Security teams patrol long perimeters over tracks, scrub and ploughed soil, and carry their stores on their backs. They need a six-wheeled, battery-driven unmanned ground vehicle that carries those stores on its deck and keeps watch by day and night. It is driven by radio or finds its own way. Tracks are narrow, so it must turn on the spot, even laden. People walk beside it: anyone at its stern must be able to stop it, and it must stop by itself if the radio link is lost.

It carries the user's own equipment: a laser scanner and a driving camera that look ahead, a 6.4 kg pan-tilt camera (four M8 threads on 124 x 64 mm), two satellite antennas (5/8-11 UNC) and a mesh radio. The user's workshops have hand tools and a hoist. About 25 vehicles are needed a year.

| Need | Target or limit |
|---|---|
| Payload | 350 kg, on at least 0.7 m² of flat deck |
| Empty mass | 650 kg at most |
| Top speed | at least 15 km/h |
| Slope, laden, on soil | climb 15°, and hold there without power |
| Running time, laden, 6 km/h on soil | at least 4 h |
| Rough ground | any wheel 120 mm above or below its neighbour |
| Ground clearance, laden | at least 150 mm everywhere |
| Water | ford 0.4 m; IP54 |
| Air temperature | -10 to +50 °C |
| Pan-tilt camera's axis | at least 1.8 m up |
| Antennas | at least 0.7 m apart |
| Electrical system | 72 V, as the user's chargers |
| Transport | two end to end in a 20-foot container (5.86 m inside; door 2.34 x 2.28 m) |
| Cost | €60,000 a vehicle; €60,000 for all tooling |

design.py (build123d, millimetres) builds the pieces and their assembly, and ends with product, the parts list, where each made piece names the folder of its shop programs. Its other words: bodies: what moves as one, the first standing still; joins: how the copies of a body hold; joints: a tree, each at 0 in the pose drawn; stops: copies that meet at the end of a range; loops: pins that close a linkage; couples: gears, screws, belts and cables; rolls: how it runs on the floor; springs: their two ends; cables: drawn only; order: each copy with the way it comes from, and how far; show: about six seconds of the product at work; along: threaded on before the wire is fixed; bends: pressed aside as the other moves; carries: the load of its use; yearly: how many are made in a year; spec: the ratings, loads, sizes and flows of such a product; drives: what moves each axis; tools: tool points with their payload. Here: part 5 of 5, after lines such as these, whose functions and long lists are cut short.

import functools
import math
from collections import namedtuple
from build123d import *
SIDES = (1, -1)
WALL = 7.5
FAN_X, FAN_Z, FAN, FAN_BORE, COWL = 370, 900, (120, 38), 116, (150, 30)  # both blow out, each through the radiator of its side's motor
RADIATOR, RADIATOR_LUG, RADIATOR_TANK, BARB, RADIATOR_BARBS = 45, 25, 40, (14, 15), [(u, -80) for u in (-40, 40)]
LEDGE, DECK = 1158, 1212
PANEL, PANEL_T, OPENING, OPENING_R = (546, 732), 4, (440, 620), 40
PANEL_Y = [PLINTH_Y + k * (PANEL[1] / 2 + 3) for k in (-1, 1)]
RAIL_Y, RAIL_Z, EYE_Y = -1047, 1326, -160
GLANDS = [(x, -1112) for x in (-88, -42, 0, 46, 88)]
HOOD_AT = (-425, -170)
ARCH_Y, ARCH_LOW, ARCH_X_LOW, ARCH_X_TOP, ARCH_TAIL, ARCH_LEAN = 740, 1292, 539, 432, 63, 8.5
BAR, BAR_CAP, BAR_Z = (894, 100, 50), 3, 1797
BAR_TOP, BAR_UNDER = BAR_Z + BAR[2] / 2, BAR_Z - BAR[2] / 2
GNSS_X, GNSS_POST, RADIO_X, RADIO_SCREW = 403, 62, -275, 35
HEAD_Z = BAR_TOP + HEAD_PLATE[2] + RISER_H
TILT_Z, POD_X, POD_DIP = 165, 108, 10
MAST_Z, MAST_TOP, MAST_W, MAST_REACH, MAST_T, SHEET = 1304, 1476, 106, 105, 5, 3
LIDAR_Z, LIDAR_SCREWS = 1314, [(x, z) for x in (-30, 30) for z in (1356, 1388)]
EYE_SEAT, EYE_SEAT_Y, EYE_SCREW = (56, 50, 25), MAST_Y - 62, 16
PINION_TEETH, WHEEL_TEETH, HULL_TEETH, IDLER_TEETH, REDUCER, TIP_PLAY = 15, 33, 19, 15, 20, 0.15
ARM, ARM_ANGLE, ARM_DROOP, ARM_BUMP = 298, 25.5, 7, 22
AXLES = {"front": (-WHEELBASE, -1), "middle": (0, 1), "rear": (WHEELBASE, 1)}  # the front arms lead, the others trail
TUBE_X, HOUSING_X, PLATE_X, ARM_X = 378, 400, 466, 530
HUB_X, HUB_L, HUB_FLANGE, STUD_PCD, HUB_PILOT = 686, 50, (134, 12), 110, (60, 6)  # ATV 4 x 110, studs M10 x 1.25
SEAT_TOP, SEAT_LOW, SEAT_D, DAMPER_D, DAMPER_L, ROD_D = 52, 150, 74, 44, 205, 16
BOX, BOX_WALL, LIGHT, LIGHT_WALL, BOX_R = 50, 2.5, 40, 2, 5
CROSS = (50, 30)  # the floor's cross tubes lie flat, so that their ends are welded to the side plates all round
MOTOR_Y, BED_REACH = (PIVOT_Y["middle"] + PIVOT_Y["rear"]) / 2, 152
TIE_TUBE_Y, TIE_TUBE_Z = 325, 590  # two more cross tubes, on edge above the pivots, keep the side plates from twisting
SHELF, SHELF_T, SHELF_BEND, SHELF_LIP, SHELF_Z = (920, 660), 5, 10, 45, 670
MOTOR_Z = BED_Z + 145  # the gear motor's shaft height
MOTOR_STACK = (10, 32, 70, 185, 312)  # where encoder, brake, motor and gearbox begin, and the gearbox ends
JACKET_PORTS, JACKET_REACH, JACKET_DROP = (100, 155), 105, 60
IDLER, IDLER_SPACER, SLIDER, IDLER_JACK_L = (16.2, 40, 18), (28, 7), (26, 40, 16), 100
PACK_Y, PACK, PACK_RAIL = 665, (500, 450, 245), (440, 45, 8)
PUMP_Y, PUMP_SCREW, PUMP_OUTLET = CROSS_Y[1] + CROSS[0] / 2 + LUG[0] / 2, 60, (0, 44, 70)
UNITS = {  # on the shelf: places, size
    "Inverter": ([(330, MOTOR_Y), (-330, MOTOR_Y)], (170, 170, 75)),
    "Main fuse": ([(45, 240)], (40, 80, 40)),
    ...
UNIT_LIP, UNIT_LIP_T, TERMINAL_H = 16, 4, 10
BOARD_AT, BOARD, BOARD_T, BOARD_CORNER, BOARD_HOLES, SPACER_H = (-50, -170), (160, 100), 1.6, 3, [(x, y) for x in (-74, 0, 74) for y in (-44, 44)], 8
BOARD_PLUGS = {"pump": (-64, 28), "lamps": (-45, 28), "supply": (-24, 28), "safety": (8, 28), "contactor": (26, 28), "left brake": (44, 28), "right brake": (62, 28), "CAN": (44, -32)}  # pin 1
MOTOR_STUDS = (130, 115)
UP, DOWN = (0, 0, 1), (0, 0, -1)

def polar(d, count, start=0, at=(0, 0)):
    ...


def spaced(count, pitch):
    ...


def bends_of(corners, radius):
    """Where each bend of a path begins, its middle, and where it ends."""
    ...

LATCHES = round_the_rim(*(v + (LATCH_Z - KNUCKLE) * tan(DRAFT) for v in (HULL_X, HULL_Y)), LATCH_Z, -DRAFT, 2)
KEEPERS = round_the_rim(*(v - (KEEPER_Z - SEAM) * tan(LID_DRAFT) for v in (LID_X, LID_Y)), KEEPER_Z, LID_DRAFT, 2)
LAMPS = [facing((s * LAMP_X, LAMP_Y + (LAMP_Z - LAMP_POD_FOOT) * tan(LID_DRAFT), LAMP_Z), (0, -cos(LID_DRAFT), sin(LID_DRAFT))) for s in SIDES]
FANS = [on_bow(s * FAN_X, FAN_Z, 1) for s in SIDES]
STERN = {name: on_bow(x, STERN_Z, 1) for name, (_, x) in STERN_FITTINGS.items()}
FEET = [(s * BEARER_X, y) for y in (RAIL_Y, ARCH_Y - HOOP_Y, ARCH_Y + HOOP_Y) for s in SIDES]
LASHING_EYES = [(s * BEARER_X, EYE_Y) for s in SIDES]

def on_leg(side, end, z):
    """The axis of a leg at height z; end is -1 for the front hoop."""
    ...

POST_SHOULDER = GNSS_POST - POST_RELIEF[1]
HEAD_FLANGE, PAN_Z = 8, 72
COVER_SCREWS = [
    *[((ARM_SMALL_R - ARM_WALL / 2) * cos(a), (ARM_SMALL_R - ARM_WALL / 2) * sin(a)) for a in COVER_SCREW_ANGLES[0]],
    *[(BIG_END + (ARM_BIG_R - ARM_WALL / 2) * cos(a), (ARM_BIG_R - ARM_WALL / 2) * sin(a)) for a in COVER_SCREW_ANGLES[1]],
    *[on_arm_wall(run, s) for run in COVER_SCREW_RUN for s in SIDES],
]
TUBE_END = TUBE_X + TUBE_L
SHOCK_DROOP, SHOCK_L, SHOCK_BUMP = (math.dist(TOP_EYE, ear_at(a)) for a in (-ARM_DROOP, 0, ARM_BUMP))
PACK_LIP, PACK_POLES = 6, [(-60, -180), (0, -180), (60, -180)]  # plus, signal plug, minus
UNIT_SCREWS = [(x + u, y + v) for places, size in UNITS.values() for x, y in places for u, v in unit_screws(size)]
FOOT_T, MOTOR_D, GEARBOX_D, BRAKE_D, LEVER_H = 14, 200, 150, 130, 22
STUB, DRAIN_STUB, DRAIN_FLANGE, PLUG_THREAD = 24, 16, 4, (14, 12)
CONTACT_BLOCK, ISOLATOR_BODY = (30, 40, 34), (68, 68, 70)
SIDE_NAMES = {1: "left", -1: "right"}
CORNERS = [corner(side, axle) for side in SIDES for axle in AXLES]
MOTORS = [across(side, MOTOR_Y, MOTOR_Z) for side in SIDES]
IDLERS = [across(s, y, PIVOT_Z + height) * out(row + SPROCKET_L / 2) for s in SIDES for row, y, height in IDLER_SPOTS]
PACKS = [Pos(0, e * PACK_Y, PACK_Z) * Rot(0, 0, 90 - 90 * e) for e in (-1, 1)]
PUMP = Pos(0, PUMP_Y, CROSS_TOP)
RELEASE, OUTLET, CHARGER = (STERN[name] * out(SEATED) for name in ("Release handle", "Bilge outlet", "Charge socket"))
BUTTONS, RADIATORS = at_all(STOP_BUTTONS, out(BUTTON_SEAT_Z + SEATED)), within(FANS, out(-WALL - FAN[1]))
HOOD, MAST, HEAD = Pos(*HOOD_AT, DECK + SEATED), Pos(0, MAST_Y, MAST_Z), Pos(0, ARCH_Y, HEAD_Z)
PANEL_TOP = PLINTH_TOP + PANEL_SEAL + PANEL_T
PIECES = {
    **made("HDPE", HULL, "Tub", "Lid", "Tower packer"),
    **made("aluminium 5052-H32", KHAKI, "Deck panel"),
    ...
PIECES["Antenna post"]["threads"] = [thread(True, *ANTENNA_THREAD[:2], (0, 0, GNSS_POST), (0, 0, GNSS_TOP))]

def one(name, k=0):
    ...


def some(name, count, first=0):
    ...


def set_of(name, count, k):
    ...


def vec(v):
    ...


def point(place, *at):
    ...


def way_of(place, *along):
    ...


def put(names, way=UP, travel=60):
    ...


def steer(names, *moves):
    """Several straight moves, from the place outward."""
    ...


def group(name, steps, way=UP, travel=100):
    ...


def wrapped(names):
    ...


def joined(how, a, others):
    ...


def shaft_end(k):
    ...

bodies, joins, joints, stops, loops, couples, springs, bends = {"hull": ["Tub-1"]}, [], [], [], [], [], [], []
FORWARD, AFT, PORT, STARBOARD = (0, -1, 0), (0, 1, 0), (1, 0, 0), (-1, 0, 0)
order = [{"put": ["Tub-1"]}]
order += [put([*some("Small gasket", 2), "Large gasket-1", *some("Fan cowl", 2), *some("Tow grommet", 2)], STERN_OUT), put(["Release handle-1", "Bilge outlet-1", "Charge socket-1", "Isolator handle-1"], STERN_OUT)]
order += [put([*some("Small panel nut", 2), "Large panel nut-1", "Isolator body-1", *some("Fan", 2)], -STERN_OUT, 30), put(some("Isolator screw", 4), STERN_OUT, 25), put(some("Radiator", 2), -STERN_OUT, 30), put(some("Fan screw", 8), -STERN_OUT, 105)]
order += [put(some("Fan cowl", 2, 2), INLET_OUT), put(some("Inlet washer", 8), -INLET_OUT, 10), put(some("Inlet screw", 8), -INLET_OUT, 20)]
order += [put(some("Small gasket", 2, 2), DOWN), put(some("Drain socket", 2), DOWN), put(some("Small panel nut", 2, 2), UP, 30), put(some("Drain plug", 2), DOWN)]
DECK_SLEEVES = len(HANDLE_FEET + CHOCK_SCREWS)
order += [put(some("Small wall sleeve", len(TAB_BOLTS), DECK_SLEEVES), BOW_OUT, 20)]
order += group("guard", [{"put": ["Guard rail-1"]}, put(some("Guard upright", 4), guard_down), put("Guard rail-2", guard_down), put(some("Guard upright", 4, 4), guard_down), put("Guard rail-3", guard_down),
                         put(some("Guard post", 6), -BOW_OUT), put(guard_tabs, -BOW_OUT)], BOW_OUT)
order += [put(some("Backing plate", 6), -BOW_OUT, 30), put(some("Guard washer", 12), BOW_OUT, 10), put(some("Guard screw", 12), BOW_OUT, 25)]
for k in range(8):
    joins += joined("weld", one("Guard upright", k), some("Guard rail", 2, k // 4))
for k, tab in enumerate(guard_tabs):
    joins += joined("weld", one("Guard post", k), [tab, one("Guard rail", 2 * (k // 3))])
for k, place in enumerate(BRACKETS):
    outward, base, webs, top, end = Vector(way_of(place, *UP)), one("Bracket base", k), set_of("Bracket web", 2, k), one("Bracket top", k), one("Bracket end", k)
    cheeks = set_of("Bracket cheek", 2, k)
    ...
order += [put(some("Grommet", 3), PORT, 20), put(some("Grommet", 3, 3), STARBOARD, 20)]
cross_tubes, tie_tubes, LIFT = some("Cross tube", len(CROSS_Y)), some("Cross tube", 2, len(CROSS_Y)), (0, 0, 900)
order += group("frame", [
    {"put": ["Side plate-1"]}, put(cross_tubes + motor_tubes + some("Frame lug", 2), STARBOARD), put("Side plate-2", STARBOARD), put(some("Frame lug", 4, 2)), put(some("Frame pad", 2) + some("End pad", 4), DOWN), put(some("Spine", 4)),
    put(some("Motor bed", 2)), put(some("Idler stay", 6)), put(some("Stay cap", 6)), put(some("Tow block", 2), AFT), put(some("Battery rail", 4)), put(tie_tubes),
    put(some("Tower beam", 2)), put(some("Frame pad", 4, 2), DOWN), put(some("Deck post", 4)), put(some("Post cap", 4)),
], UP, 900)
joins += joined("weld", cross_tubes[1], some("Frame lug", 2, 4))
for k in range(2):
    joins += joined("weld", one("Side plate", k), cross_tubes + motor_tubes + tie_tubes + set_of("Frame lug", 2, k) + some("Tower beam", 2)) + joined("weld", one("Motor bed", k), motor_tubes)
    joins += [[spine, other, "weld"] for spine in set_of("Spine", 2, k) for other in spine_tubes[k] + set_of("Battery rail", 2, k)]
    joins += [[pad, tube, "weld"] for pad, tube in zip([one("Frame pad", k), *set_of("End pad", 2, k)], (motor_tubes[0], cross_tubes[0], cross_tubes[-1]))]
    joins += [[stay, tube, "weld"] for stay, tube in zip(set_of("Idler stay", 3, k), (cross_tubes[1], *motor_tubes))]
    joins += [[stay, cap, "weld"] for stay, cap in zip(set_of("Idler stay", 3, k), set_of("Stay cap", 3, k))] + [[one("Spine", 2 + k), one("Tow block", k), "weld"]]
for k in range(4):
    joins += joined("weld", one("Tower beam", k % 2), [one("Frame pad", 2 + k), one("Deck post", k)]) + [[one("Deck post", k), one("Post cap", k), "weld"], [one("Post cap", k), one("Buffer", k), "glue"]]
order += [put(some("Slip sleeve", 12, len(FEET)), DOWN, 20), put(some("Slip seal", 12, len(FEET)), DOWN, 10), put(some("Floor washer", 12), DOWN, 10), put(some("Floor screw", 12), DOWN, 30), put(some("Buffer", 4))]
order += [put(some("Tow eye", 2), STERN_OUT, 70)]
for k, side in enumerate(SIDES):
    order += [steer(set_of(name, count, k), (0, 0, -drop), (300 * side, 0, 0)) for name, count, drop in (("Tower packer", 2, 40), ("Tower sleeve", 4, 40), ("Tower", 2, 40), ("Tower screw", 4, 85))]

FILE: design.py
# Six corners: pivot, chain case, hub, spring-damper. Flanges get sealant, and each case a fill of semi-fluid grease.
for k, c in enumerate(CORNERS):
    outboard, axis = Vector(c.side, 0, 0), [1, 0, 0]
    along, strut_up = Vector(way_of(c.arm, 1, 0, 0)), Vector(way_of(c.strut, *UP))
    arm, shaft, wheel, damper, rod = (f"{c.name} {part}" for part in ("arm", "shaft", "wheel", "damper", "rod"))
    tube, housing, barrel, cover, hub, axle, spindle = (one(name, k) for name in ("Pivot tube", "Pivot housing", "Hub barrel", "Arm cover", "Wheel hub", "Axle", "Pivot shaft"))
    case = one("Arm case" if c.hand > 0 else "Mirrored arm case", [d.hand for d in CORNERS[:k]].count(c.hand))
    bushes, outers, inners, cups, cones, shims, nuts, dowels = (set_of(name, 2, k) for name in ("Pivot bush", "Ball bearing outer", "Ball bearing inner", "Taper cup", "Taper cone", "Eye shim", "Eye nut", "Dowel"))
    pinion, outer_row, wheel_sprocket, bumper, block_name, jack, jack_nut = (one(name, k) for name in ("Pinion", "Hull sprocket", "Wheel sprocket", "Bump stop", "Jack block", "Barrel jack", "Barrel jack nut"))
    inner_row = one("Hull sprocket", 6 + k // 3) if c.axle == "middle" else one("Spacer", 2 * (k // 3) + k % 3 // 2)
    inboard_end, outboard_end, axle_end = (shaft_end(n) for n in (2 * k, 2 * k + 1, 12 + k))
    hub_end = [one(name, k) for name in ("Hub washer", "Castle nut", "Split pin")]
    studs, strut = set_of("Wheel stud", 4, k), [one(name, k) for name in ("Damper body", "Damper rod", "Spring seat", "Rod nut", "Damper clevis", "Spring")]
    bodies[arm] = [tube, case, cover, barrel, block_name, jack, jack_nut, *outers, *cups, *dowels, nuts[0], shims[0], *[one(name, k) for name in ("Arm gasket", "Port cap", "Fill plug", "Axle seal", "Thrust washer", "Locknut", "Low eye bolt", "Arm chain")],
                   *[n for name, count in (("Tube screw", 6), ("Barrel washer", 6), ("Barrel screw", 6), ("Block screw", 2), ("Cover screw", len(COVER_SCREWS))) for n in set_of(name, count, k)]]
    bodies[shaft] = [spindle, *inners, pinion, outer_row, inner_row, *inboard_end, *outboard_end]
    bodies[wheel] = [axle, hub, wheel_sprocket, *cones, *studs, *axle_end, *hub_end, *set_of("Wheel nut", 4, k), *[one(name, k) for name in ("Shim", "Rim", "Tyre valve", "Tyre")]]
    bodies[damper], bodies[rod] = [strut[0], strut[5]], [*strut[1:5], bumper]
    joins += joined("press", housing, [*bushes, one("Pivot seal", k)]) + joined("press", tube, outers[1:]) + joined("press", barrel, [*cups, one("Axle seal", k)]) + joined("press", strut[1], [bumper])
    joins += joined("press", spindle, [*inners, pinion, outer_row] + [inner_row] * (c.axle == "middle"))
    joins += joined("press", axle, [*cones, hub, wheel_sprocket]) + joined("press", hub, studs) + joined("press", case, [*dowels, one("Port cap", k)])
    joins += joined("press", one("Rim", k), [one("Tyre valve", k), one("Tyre", k)])  # the beads are levered on and seated by air
    joints += [
        {"name": arm, "type": "hinge", "on": "hull", "moves": arm, "at": point(c.arm, 0, 0, HOUSING_X), "axis": [c.way, 0, 0], "range": [-ARM_DROOP, ARM_BUMP], "holds_by": "load"},  # the spring against the vehicle's weight
        {"name": shaft, "type": "hinge", "on": arm, "moves": shaft, "at": point(c.arm, 0, 0, TUBE_END), "axis": axis},
        {"name": wheel, "type": "hinge", "on": arm, "moves": wheel, "at": point(c.hub, 0, 0, HUB_X), "axis": axis},
        {"name": damper, "type": "hinge", "on": "hull", "moves": damper, "at": point(c.strut, 0, 0, 0), "axis": axis},
        {"name": rod, "type": "slide", "on": damper, "moves": rod, "at": point(c.strut, 0, 0, -DAMPER_L), "axis": vec(strut_up), "range": [SHOCK_L - SHOCK_DROOP, SHOCK_L - SHOCK_BUMP]},
    ]
    loops += [{"between": [rod, arm], "at": point(c.strut, 0, 0, -SHOCK_L), "axis": axis}]
    stops += [{"joint": arm, "at": at, "between": strut[:2]} for at in (-ARM_DROOP, ARM_BUMP)]
    bends += [[bumper, strut[0]]]
    springs += [{"copy": strut[5], "from": [damper, point(c.strut, 0, 0, -SEAT_TOP)], "to": [rod, point(c.strut, 0, 0, SEAT_LOW - SHOCK_L)]}]
    couples += [{"follows": wheel, "drive": shaft, "between": [wheel_sprocket, pinion], "belt": one("Arm chain", k)}]
    aside = [(0, 60, 20)] * (c.axle == "middle") + [LIFT]  # from under the front tie tube, over the cross tube behind
    order += [{"group": f"{c.name} housing", "steps": [{"put": [housing]}, put(bushes[0], -outboard), put(bushes[1], outboard), put(one("Grease nipple", k), UP, 20)]}, steer(f"@{c.name} housing", outboard * -105, *aside)]
    order += [steer(set_of("Housing screw", 6, k), outboard * -85, *aside), put(one("Pivot seal", k), outboard, 20)]
    order += group(arm, [
        {"put": [tube]}, put([outers[1], inners[1]], outboard), put(spindle, -outboard, 300), put([outers[0], inners[0]], -outboard, 100),
        put(case, outboard), put(set_of("Tube screw", 6, k), outboard), put(dowels, outboard), *[put(name, outboard) for name in (pinion, *outboard_end)],
        put(wheel_sprocket, outboard), wrapped([one("Arm chain", k)]), put(one("Arm gasket", k), outboard),
        *group(f"{c.name} hub", [
            {"put": [barrel]}, put(cover, -outboard), put([*set_of("Barrel washer", 6, k), one("Fill plug", k), block_name], outboard, 30), put(set_of("Barrel screw", 6, k) + set_of("Block screw", 2, k), outboard),
            *group(f"{c.name} jack", [{"put": [jack]}, put(jack_nut, along)], -along, 40),
            put([cups[1], cones[1]], outboard), put(axle, -outboard, 220), put(one("Shim", k), -outboard), put([cups[0], cones[0]], -outboard), put(one("Axle seal", k), outboard, 90),
            *group(f"{c.name} flange", [{"put": [hub]}, put(studs, -outboard)], outboard), put(hub_end[0], outboard), put(hub_end[1], outboard), put(hub_end[2], along, 45),
        ], outboard),
        put(set_of("Cover screw", len(COVER_SCREWS), k), outboard, 30), *[put(name, -outboard) for name in (*axle_end, one("Port cap", k))],
    ], outboard, 260)
    inboard = ((one("Thrust washer", k), 80), (one("Locknut", k), 80), (outer_row, 62), (inner_row, 34), *zip(inboard_end, (10, 10, 31)))
    order += [steer(name, outboard * -travel, *aside) for name, travel in inboard]
    order += [{"group": f"{c.name} strut", "steps": [{"put": strut[:2]}, put(bumper, -strut_up, 150), put(strut[5], -strut_up, 320), put(strut[2], -strut_up, 110), put(strut[3], -strut_up, 80), put(strut[4], -strut_up, 30)]}]
    order += [steer(f"@{c.name} strut", (0, 90 * c.way, -25), (0, 0, 25), outboard * 400), steer([nuts[1], shims[1]], (0, 110 * c.way, 0), outboard * 400), put(shims[0], (0, c.way, 1), 40)]
    order += [put(one("Eye washer", k), outboard, 10), put([one("Top eye bolt", k), one("Low eye bolt", k)], outboard, 100), put(nuts[0], -outboard, 16)]

# One drive a side: 20:1 in the gearbox, equal sprockets to the three pivots, 15:33 in each arm; 44:1 in all.
for k, side in enumerate(SIDES):
    name, outboard = SIDE_NAMES[side], Vector(side, 0, 0)
    drive, rotor, sprockets, end = f"{name} drive", f"{name} rotor", set_of("Hull sprocket", 2, 4 + k), shaft_end(18 + k)
    unit = [one(part, k) for part in ("Gearbox case", "Gearbox output", "Motor stator", "Motor rotor", "Brake", "Encoder")]
    bodies[drive], bodies[rotor] = [unit[1], *sprockets, *end], [unit[3]]
    joins += joined("press", unit[1], sprockets)
    joints += [{"name": body, "type": "hinge", "on": "hull", "moves": body, "at": point(MOTORS[k], 0, 0, z), "axis": [1, 0, 0]} for body, z in ((drive, MOTOR_STACK[4]), (rotor, MOTOR_STACK[3]))]
    front, middle, rear = set_of("Hull sprocket", 3, k)
    chains, driven = [one("Front chain", k), *set_of("Motor chain", 2, k)], [front, one("Hull sprocket", 6 + k), rear]
    couples += [
        {"follows": rotor, "drive": drive, "ratio": REDUCER, "between": [unit[3], unit[1]], "unit": True},
        {"follows": f"{name} middle shaft", "drive": drive, "ratio": 1, "between": [driven[1], sprockets[0]], "belt": chains[1]},
        {"follows": f"{name} rear shaft", "drive": drive, "ratio": 1, "between": [rear, sprockets[1]], "belt": chains[2]},
        {"follows": f"{name} front shaft", "drive": f"{name} middle shaft", "ratio": 1, "between": [front, middle], "belt": chains[0]},
    ]
    for j, axle in enumerate(AXLES):
        n, idler, clear = 3 * k + j, f"{name} {axle} idler", [(0, -20, 50), (0, -70, 100)] * (axle == "front") + [LIFT]  # from under tie tube and tower beam
        wheel, race = one("Idler sprocket", n), one("Idler race", n)
        bodies[idler] = [wheel]
        joints += [{"name": idler, "type": "hinge", "on": "hull", "moves": idler, "at": point(IDLERS[n], 0, 0, 0), "axis": [1, 0, 0]}]
        couples += [{"follows": idler, "drive": f"{name} {axle} shaft", "between": [wheel, driven[j]], "belt": chains[j], "crossed": True}]
        order += [steer(names, outboard * travel, *clear) for names, travel in ((one("Idler slider", n), 28), (one("Idler spacer", n), -1), ([wheel, race], -1), (one("Idler bolt", n), -48))]
        order += [{"group": f"{idler} jack", "steps": [{"put": [one("Idler jack", n)]}, put(one("Idler jack nut", n), DOWN, 90)]}, steer(f"@{idler} jack", (0, 0, IDLER_JACK_L), *clear)]
    order += group(drive, [{"put": unit}, *[put(part, outboard, 80) for part in (*sprockets, *end)]], UP, 800)
    order += [put(set_of("Motor screw", 4, k), UP, 30), wrapped(chains)]

# Battery, pump, shelf and wheels
unit_names = [one(name, k) for name, (places, _) in UNITS.items() for k in range(len(places))]
order += [steer("Bilge pump-1", (0, 0, 20), (0, 70, 0), LIFT), steer(some("Lug screw", 2, 4), (0, 0, 20), (0, 70, 0), LIFT), put(some("Battery", 2), UP, 700), put(some("Battery washer", 8), UP, 10), put(some("Battery screw", 8), UP, 25)]
order += group("shelf", [{"put": ["Shelf-1"]}, put([*some("Short grommet", 3), "Long grommet-1"], UP, 20), put(unit_names), put(some("Unit screw", len(UNIT_SCREWS)), UP, 15), put(some("Board spacer", 6)), put("Control board-1"), put(some("Board screw", 6), UP, 20)], UP, 500)
order += [put(some("Lug screw", 4), UP, 20)]
for k, c in enumerate(CORNERS):
    outboard = (c.side, 0, 0)
    order += group(f"{c.name} tyre", [{"put": [one("Rim", k)]}, put(one("Tyre valve", k), way_of(c.hub, 1, 0, 0), 40), put(one("Tyre", k), outboard, 300)], outboard, 200) + [put(set_of("Wheel nut", 4, k), outboard, 20)]

# The lid is dressed aside, then set on and latched
rung_names = [one(name, k) for name in ("Low rung", "Middle rung", "Top rung") for k in range(2)]
arch = group("arch", [
    {"put": ["Hoop-1"]}, put(rung_names, AFT), put("Crossbar-1", AFT), put("Hoop-2", AFT), put("Crossbar cap-1", PORT), put("Crossbar cap-2", STARBOARD), put(some("Arch post", 4), DOWN), put(some("Foot", 4, 2), DOWN),
])
rail = group("rail", [{"put": ["Deck rail-1"]}, put(some("Foot", 2), DOWN), put("Mast-1", FORWARD), put(some("Mast cheek", 2), FORWARD)])
joins += [[a, b, "weld"] for a in some("Hoop", 2) for b in (*rung_names, "Crossbar-1")] + joined("weld", "Crossbar-1", some("Crossbar cap", 2)) + joined("weld", "Deck rail-1", [*some("Foot", 2), "Mast-1"]) + joined("weld", "Mast-1", some("Mast cheek", 2))
for k in range(4):
    joins += joined("weld", one("Arch post", k), [one("Hoop", k // 2), one("Foot", 2 + k)])
joins += joined("press", "Crossbar-1", ["Head sleeve-1", "Radio sleeve-1"]) + joined("tie", "Hoop-1", some("Cable tie", 3)) + joined("press", "Lid-1", some("Insert", 12))
joins += [[one("Latch", k), one("Keeper", k), "clamp"] for k in range(len(LATCHES))]  # the latches go over centre by hand, and are drawn shut
WALL_SETS = [(0, 3), (3, 3), (6, 6), (12, 6)]  # stern, bow, left, right: first latch and count
joins += [[one("Stop button", k), one("Contact block", k), "clamp"] for k in range(2)]  # sprung clips
lid = [{"put": ["Lid-1"]}, put(some("Insert", 12), DOWN, 15), put(some("Small gasket", 2, 4)), put(some("Stop button", 2)), put(some("Small panel nut", 2, 4), DOWN, 30), put(some("Contact block", 2), DOWN)]
for first, count in WALL_SETS:
    outward = way_of(KEEPERS[first], *UP)
    lid += [put(some("Keeper", count, first), outward, 20), put(some("Rivet", 2 * count, 2 * (len(LATCHES) + first)), outward, 20)]
lamp_out = Vector(way_of(LAMPS[0], *UP))
for k in range(2):
    lid += [{"group": f"lamp {k + 1}", "steps": [{"put": [one("Lamp", k)]}, put(set_of("Lens ring", 3, k), lamp_out, 20)]}, steer(f"@lamp {k + 1}", lamp_out * -8, (0, 0, -150))]
lid += [put(some("Lamp washer", 4), lamp_out, 10), put(some("Lamp screw", 4), lamp_out, 20)]
lid += [put(some("Small wall sleeve", DECK_SLEEVES) + some("Large wall sleeve", len(LASHING_EYES)) + some("Slip sleeve", len(FEET)), UP, 20), put(some("Slip seal", len(FEET)), UP, 10), put(some("Handle", 6) + some("Deck chock", 2))]
lid += [put(some("Handle plate", 6) + some("Deck washer", 4), DOWN, 10), put(some("Handle screw", 12) + some("Deck screw", 4), DOWN, 30), put([*some("Gland gasket", 5), "Large gasket-2"])]
lid += [put([*some("Gland", 5), "Cable hood-1"]), put([*some("Gland nut", 5), "Large panel nut-2"], DOWN, 25), *arch, *rail, put(some("Lashing eye", 2)), put(some("Deck bearer", 2), DOWN), put(some("Foot screw", 8), DOWN, 80)]
lid += [put("Camera seat-1"), put("Drive camera-1"), put(some("Camera screw", 2), DOWN, 40), put(["Lidar-1", "Lidar window-1"], FORWARD, 130), put(some("Lidar screw", 4), AFT, 15)]
lid += [put(some("Antenna post", 2) + ["Radio-1", "Head plate-1"]), put(some("Post screw", 2) + some("Radio screw", 2), DOWN, 70), put(some("GNSS antenna", 2)), put(["Head riser-1", *some("Head spacer", 4)]), put(["Head sleeve-1", "Radio sleeve-1", *some("Crossbar sleeve", 4)], DOWN, 80)]
lid += [put(["Head base-1", "Head body-1", "Head pods-1", "Camera window-1", "Infrared window-1"]), put("Hanger-1", DOWN), put(some("Head screw", 4), DOWN, 110)]
lid += [{"put": some("Cable tie", 3), "in_place": "tied"}, put(some("Panel gasket", 2) + some("Panel spacer", 12)), put(some("Deck panel", 2)), put(some("Flush pull", 4)), put(some("Pull rivet", 8), UP, 20), put(some("Panel screw", 12), UP, 20)]
order += [put("Lid seal-1", UP, 40), *group("lid", lid, UP, 200)]
for first, count in WALL_SETS:
    outward = way_of(LATCHES[first], *UP)
    order += [{"put": some("Latch", count, first), "path": [way_of(LATCHES[first], 0, 4, 0), way_of(LATCHES[first], 0, 0, 50)]}, put(some("Rivet", 2 * count, 2 * first), outward, 20)]

bodies["pan"], bodies["tilt"] = ["Head body-1"], ["Head pods-1", "Camera window-1", "Infrared window-1"]
joints += [
    {"name": "pan", "type": "hinge", "on": "hull", "moves": "pan", "at": point(HEAD, 0, 0, PAN_Z), "axis": [0, 0, 1]},
    {"name": "tilt", "type": "hinge", "on": "pan", "moves": "tilt", "at": point(HEAD, 0, 0, TILT_Z), "axis": [-1, 0, 0], "range": [POD_DIP - 45, POD_DIP + 90]},
]

# Rails
#   72 V   two 75 Ah packs in parallel, 200 A each -> main fuse 250 A -> isolator -> contactor -> two inverters; 35 mm2, back by the busbar.
#          Each inverter draws 120 A at most: the 450 N m peak holds to 7 km/h, and both together stay under fuse, isolator and packs.
#          All else hangs behind the isolator: a fused tap for the converter, and the charge socket through a 50 A fuse and a two-pole charge contactor.
#          Only the plug's pilot contacts close that contactor, so the socket is dead without a plug, and the current stops before the pins part.
#          Both poles float, watched by the insulation monitor. The earth bar bonds shelf, frame, motors, pack cases and the charge socket's earth pin.
#   24 V   converter, 20 A -> fuse block -> control board (6 A), safety relay, computer, Ethernet switch, lidar, pan-tilt head, fans, coolant pumps, charge contactor, 12 V converter
#   12 V   converter, 10 A, current-limited -> navigation unit (5 V to both antennas by their coax), radio, drive camera
# Drivers and inputs
#   motors: an inverter each, 150 A peak, three 25 mm2 phases; encoder and winding thermistor to the same inverter
#   brakes, contactor coil, lamps, bilge pump: low-side switches on the control board, two-core cables. Bowden cables from the stern release the brakes for towing.
#   stop loop, two channels: both buttons, the radio's stop contacts (open if the link is lost) and the charge contactor's break contacts, in series to the safety relay,
#          which takes the 24 V from brakes and contactor, and opens both inverters' torque-off inputs
#   fans and coolant pumps: always on with the 24 V. Each radiator gives its motor's 450 W to the air as it leaves, at 25 K; the other 350 W warm the hull's air by 5 K.
#   CAN: control board - computer - inverters - packs.   Ethernet: computer - switch - lidar, drive camera, radio, pan-tilt head
# The isolator is opened before the lid comes off. Leads end in keyed plugs or ring lugs, hoses in clips, and all are tied down every 200; none of these is drawn
ORANGE, GREY, GREEN = "#d2601a plastic", "grey rubber", "#4c9a2a plastic"


def cable(d, corners, finish="black rubber"):
    corners = [Vector(c) for c in corners]
    ways = [(b - a).normalized() for a, b in zip(corners, corners[1:])]
    points = [(corners[0], ways[0])]
    for bend, before, after in zip(bends_of(corners, 3.4 * d), ways, ways[1:]):
        points += zip(bend, (before, (before + after).normalized(), after))
    return {"d": d, "finish": finish, "through": [["hull", vec(p), vec(way)] for p, way in [*points, (corners[-1], ways[-1])]]}


def over(a, b, level, *by):
    """From a to b, both upright, by way of a level."""
    return [a, *[(p[0], p[1], level) for p in (a, *by, b)], b]


def terminal(name, u, v, k=0):
    places, size = UNITS[name]
    return places[k][0] + u, places[k][1] + v, SHELF_Z + size[2] + TERMINAL_H


def plug(name):
    return BOARD_AT[0] + BOARD_PLUGS[name][0] + 2.5, BOARD_AT[1] + BOARD_PLUGS[name][1], SHELF_Z + SPACER_H + BOARD_T


def pole(k, which):
    return point(PACKS[k], *PACK_POLES[which], PACK[2] + TERMINAL_H)


def to_stern(start, place, u, level, lead=90, depth=STUB):
    ahead = point(place, u, 0, -depth - lead)
    return [start, (start[0], start[1], level), (ahead[0], 800, level), ahead, point(place, u, 0, -depth)]


def fused(way):
    """One of the fuse block's twelve ways."""
    return terminal("Fuse block", spaced(2, 36)[way % 2], spaced(6, 18)[way // 2])


def service_loop(side, y):
    """Slack under the lid, so that it can be lifted before its leads are unplugged."""
    return (side * 230, y), (side * 230, y + 160), (side * 60, y + 160)


def down_the_leg(u, v, landing):
    """With the bundle along the arch's right front leg, and forward into the deck box."""
    x, y = HOOD_AT
    leg = [on_leg(-1, -1, z) + Vector(u, v, 0) for z in (1735 - 2 * v, 1390)]
    return [*leg, (u - 520, 520 + v, 1268), (u - 490, 330, DECK + landing), (x + u - 22, 120, DECK + landing + 12), (x + u - 22, y + 95, DECK + landing + 12)]


ISOLATOR_BACK, BUTTON_BACK = WALL + ISOLATOR_BODY[2], STUB + CONTACT_BLOCK[2]
cables = [
    cable(12, over(pole(0, 0), terminal("Main fuse", 0, 6), 830), ORANGE), cable(12, over(pole(1, 0), terminal("Main fuse", 0, 24), 800), ORANGE),
    cable(12, to_stern(terminal("Main fuse", 0, -22), STERN["Isolator"], -16, 880, depth=ISOLATOR_BACK), ORANGE), cable(12, to_stern(terminal("Contactor", 0, 18), STERN["Isolator"], 16, 860, depth=ISOLATOR_BACK), ORANGE),
    cable(12, over(pole(0, 2), terminal("Busbar", 0, -38), 815)), cable(12, over(pole(1, 2), terminal("Busbar", 0, 38), 780)),
    cable(8, over(terminal("Contactor", 16, 18), terminal("Charge fuse", 0, 14), 805), ORANGE), cable(8, over(terminal("Charge fuse", 0, -14), terminal("Charge contactor", -12, -18), 785), ORANGE),
    cable(8, over(terminal("Busbar", 0, 24), terminal("Charge contactor", 12, -18), 822)),
    cable(8, to_stern(terminal("Charge contactor", -12, 18), CHARGER, -9, 850), ORANGE), cable(8, to_stern(terminal("Charge contactor", 12, 18), CHARGER, 9, 835)),
    cable(4, to_stern(terminal("Charge contactor", 0, 8), CHARGER * Pos(0, -10), 0, 815), GREY), cable(4, over(fused(11), terminal("Charge contactor", -12, 0), 765)),
    cable(5, over(terminal("Charge contactor", 12, 0), terminal("Safety relay", 0, 18), 838), "yellow plastic"),
    cable(6, to_stern(terminal("Earth bar", 0, 36), CHARGER * Pos(0, 8), 0, 895), GREEN), cable(6, over(terminal("Earth bar", 0, 22), (-220, TIE_TUBE_Y + CROSS[1] / 2 - BOX_R, TIE_TUBE_Z + CROSS[0] / 2), 745), GREEN),
    cable(4, over(terminal("Earth bar", 6, 29), terminal("Contactor", -18, 18), 790), GREEN),
    cable(5, over(terminal("Contactor", -18, 4), terminal("Converter 24 V", -12, 72), 868), ORANGE), cable(5, over(terminal("Busbar", 0, -24), terminal("Converter 24 V", 12, 72), 860)),
    cable(8, over(terminal("Converter 24 V", 18, 40), terminal("Fuse block", 0, 0), 815)), cable(8, over(fused(0), plug("supply"), 770)), cable(6, over(fused(2), terminal("Converter 12 V", -18, -30), 795)),
    cable(5, over(fused(4), terminal("Safety relay", -9, -28), 800)), cable(6, over(fused(3), terminal("Computer", -18, 20), 810)),
    cable(5, over(fused(1), terminal("Ethernet switch", -22, 36), 800)), cable(5, over(terminal("Converter 12 V", 18, 30), terminal("Navigation unit", -20, -16), 782)),
    cable(6, over(plug("safety"), terminal("Safety relay", 9, -12), 805)), cable(5, over(plug("contactor"), terminal("Contactor", 18, 4), 845)),
    cable(6, over(plug("CAN"), terminal("Computer", -18, -4), 790), GREY), cable(6, over(terminal("Computer", 18, 72), terminal("Inverter", 20, -70), 790), GREY),
    cable(6, over(terminal("Inverter", 0, -70), terminal("Inverter", 0, -70, 1), 850), GREY), cable(6, over(terminal("Inverter", -20, -70, 1), pole(0, 1), 880), GREY), cable(6, over(terminal("Inverter", 20, 70), pole(1, 1), 790), GREY),
    cable(6, over(terminal("Computer", -18, -60), terminal("Ethernet switch", 22, -36), 785), GREY), cable(5, over(terminal("Computer", -18, 72), terminal("Navigation unit", 20, -16), 785), GREY),
    cable(5, over(point(PUMP, 20, 32, 50), plug("pump"), 775)),
    cable(19, to_stern(point(PUMP, *PUMP_OUTLET), OUTLET, 0, 915, 120), "white plastic"),
]
for k, side in enumerate(SIDES):
    studs = [(side * (MOTOR_STUDS[0] + u), MOTOR_Y + side * MOTOR_STUDS[1], MOTOR_Z + 35) for u in (25, 0, -25)]
    cables += [cable(10, over(terminal("Inverter", 0, 18 * j - 44, k), stud, 795 + 12 * j), ORANGE) for j, stud in enumerate(studs)]
    cables += [
        cable(12, over(terminal("Contactor", side * 12, -18), terminal("Inverter", 0, 66, k), 845), ORANGE), cable(12, over(terminal("Busbar", 0, 9 * side), terminal("Inverter", 0, 42, k), 830)),
        cable(6, over((side * 21, MOTOR_Y, MOTOR_Z + 30), terminal("Inverter", -side * 20, 16, k), 785), GREY), cable(6, over((side * 58, MOTOR_Y, MOTOR_Z + BRAKE_D / 2), plug(f"{SIDE_NAMES[side]} brake"), 740)),
        cable(5, over(terminal("Safety relay", side * 9, 8), terminal("Inverter", -side * 20, -56, k), 872), "yellow plastic"),
        cable(6, over(terminal("Earth bar", 0, 8 - 14 * k), (side * 77, MOTOR_Y, MOTOR_Z + MOTOR_D / 2), 750 + 8 * k), GREEN), cable(6, over(terminal("Earth bar", 0, 14 * k - 36), point(PACKS[k], side * -150, -190, PACK[2]), 822), GREEN),
        cable(4, to_stern(fused(9 - k), FANS[k] * Pos(0, 66), 0, 935, 110, WALL + FAN[1] / 2)[:-1] + [point(FANS[k], 0, 66, -WALL - 30), point(FANS[k], 0, FAN[0] / 2, -WALL - FAN[1] / 2)]),
        cable(4, to_stern(fused(10 - 3 * k), RADIATORS[k] * Pos(0, RADIATOR_BARBS[0][1]), 0, 885, 60, RADIATOR)),
    ]
    for port, beside_pack, (u, v) in zip(JACKET_PORTS, (268, 290), RADIATOR_BARBS[::-side]):
        low, barb, ahead = MOTOR_Z - JACKET_DROP, *(point(RADIATORS[k], u, v, -RADIATOR - BARB[1] - lead) for lead in (0, 90))
        cables += [cable(BARB[0], [(side * port, MOTOR_Y + JACKET_REACH, low), (side * port, 380 - port / 2, low), (side * beside_pack, 690 - beside_pack, low), (side * beside_pack, 720, low), (ahead[0], 860, ahead[2]), ahead, barb])]
    release = to_stern((side * (MOTOR_STACK[1] + 10), MOTOR_Y, MOTOR_Z + BRAKE_D / 2 + LEVER_H), RELEASE, 4 * side, 905 + 10 * k, 60)
    cables += [cable(5, [*release[:2], (-380, 700 + 20 * k, release[1][2]), *release[3:]])]
    cables += [cable(6, over(point(BUTTONS[1 - k], 0, 0, -BUTTON_BACK), terminal("Safety relay", side * 9, 28), 1050 + 8 * k, (side * 400, 900), *service_loop(side, 520)[::-1], (side * 120, 440)), "yellow plastic")]
    cables += [cable(5, over(point(LAMPS[k], 0, -12, -WALL - 16), plug("lamps"), 1070 + 8 * k, (side * 120, -1000), *service_loop(side, -900)))]
    eye, gland = (side * 14, EYE_SEAT_Y + 29, MAST_TOP + EYE_SEAT[2] + 27), GLANDS[4 - 4 * k]
    inside = terminal("Ethernet switch", 0, -36) if side > 0 else terminal("Converter 12 V", 18, -30)
    cables += [cable(6, [eye, (eye[0], RAIL_Y + 25, eye[2]), (eye[0], RAIL_Y + 25, 1400), (gland[0], RAIL_Y + 25, 1335), (gland[0], RAIL_Y + 25, 1285), (*gland, 1285), *over(gland, inside, 1090, *service_loop(side, -760))[1:]], "white plastic")]
for gland, inside in zip(GLANDS[1:4], (fused(5), terminal("Ethernet switch", -22, -36), terminal("Computer", 0, -74))):
    cables += [cable(7, over((*gland, LIDAR_Z), inside, 1105, *service_loop(1, gland[0] - 620), (gland[0], -380)))]
hood_ends = (fused(6), terminal("Converter 12 V", -18, 30), terminal("Ethernet switch", 0, 36), terminal("Ethernet switch", 22, 36), terminal("Navigation unit", -20, 16), terminal("Navigation unit", 20, 16), terminal("Safety relay", -9, -4))
for j, (at, inside) in enumerate(zip([*polar(18, 6), (0, 0)], hood_ends)):
    cables += [cable(6, over(point(HOOD, *at, -STUB), inside, 1030 + 8 * j, (-260, 200), (-140, 160)))]  # the detour is the lid's service loop
BEHIND, ANTENNA_Z = ARCH_Y + BAR[1] / 2, BAR_TOP + POST_SHOULDER + 4
cables += [
    cable(14, [(0, ARCH_Y, HEAD_Z), (0, ARCH_Y, 1715), (0, BEHIND + 55, 1715), (0, BEHIND + 55, 1812), (-140, BEHIND + 10, 1812), (-290, BEHIND + 10, 1812), (-362, BEHIND + 10, 1735), *down_the_leg(18, 0, 14)]),
    cable(6, [(RADIO_X, ARCH_Y, BAR_TOP), (RADIO_X, ARCH_Y, 1738), (-205, BEHIND - 10, 1738), (-140, BEHIND + 30, 1792), (-200, BEHIND + 70, 1792), (-290, BEHIND + 24, 1792), (-350, BEHIND + 24, 1722), *down_the_leg(29, 4, 14)]),
    cable(6, [(GNSS_X - 34, ARCH_Y + 12, ANTENNA_Z), (GNSS_X - 34, ARCH_Y + 12, 1845), (GNSS_X - 75, BEHIND + 14, 1845), (GNSS_X - 130, BEHIND + 5, 1785), (-280, BEHIND + 5, 1785), (-335, BEHIND + 5, 1745), *down_the_leg(29, -4, 24)]),
    cable(5, [(-GNSS_X - 34, ARCH_Y, ANTENNA_Z), (-GNSS_X - 34, ARCH_Y, 1862), (-486, ARCH_Y, 1842), (-486, ARCH_Y, 1745), (-430, ARCH_Y, 1728), *down_the_leg(23, 9, 28)], GREY),
    cable(6, [on_leg(-1, -1, z) + Vector(u, -6, 0) for u, z in ((24, 1650), (30, 1722), (62, 1712), (68, 1622))]),  # a spare lead, capped
    cable(3, over((RADIO_X + 10, ARCH_Y, BAR_TOP + 140), (RADIO_X + 23, ARCH_Y - 18, BAR_TOP + 110), BAR_TOP + 166)),
    *[cable(6, over(point(HOOD, u, -55, 72), point(HOOD, u + 22, -8, 60), level), "#6d7a48 plastic") for u, level in ((-12, 1347), (2, 1335))],
]

product = {
    "name": "Six-wheeled unmanned ground vehicle",
    "yearly": 25,
    "pieces": PIECES,
    "bodies": bodies,
    "joins": joins,
    "joints": joints,
    "stops": stops,
    "loops": loops,
    "couples": couples,
    "springs": springs,
    "bends": bends,
    "rolls": {"along": [0, -1, 0], "wheels": [[f"{c.name} wheel", one("Tyre", k)] for k, c in enumerate(CORNERS)], "driven_by": "left middle wheel"},  # all six are driven, and it steers by running its sides at different speeds
    "drives": [
        *[{"joint": f"{SIDE_NAMES[s]} drive", "by": [one("Motor stator", k), one("Motor rotor", k)], "rated": 300, "peak": 450, "speed": 1950, "brake": True} for k, s in enumerate(SIDES)],
        {"joint": "pan", "by": ["Head base-1", "Head body-1"], "rated": 3, "peak": 5, "speed": 60},
        {"joint": "tilt", "by": ["Head body-1", "Head pods-1"], "rated": 3, "peak": 5, "speed": 30},
    ],
    "tools": [{"on": "Deck panel-1", "at": [0, PANEL_Y[0] + PANEL[1] / 2, PANEL_TOP], "payload_kg": 350}],
    "carries": [{"on": some("Deck panel", 2), "newtons": 3430}],
    "cables": cables,
    "order": order,
    "show": [
        {"move": {"left drive": 720, "right drive": 720, "pan": 60}, "seconds": 2},
        {"move": {"pan": -60, "tilt": 70}, "seconds": 1.5},
        {"move": {"left front arm": 18, "right front arm": 18, "tilt": 0}, "seconds": 1},
        {"move": {"left front arm": 0, "right front arm": 0, "pan": 0, "left drive": 0, "right drive": 0}, "seconds": 1.5},
    ],
    "spec": {"size": [1800, 2550, 2120], "grams": 650000, "volts": 72, "ip": 54},
}
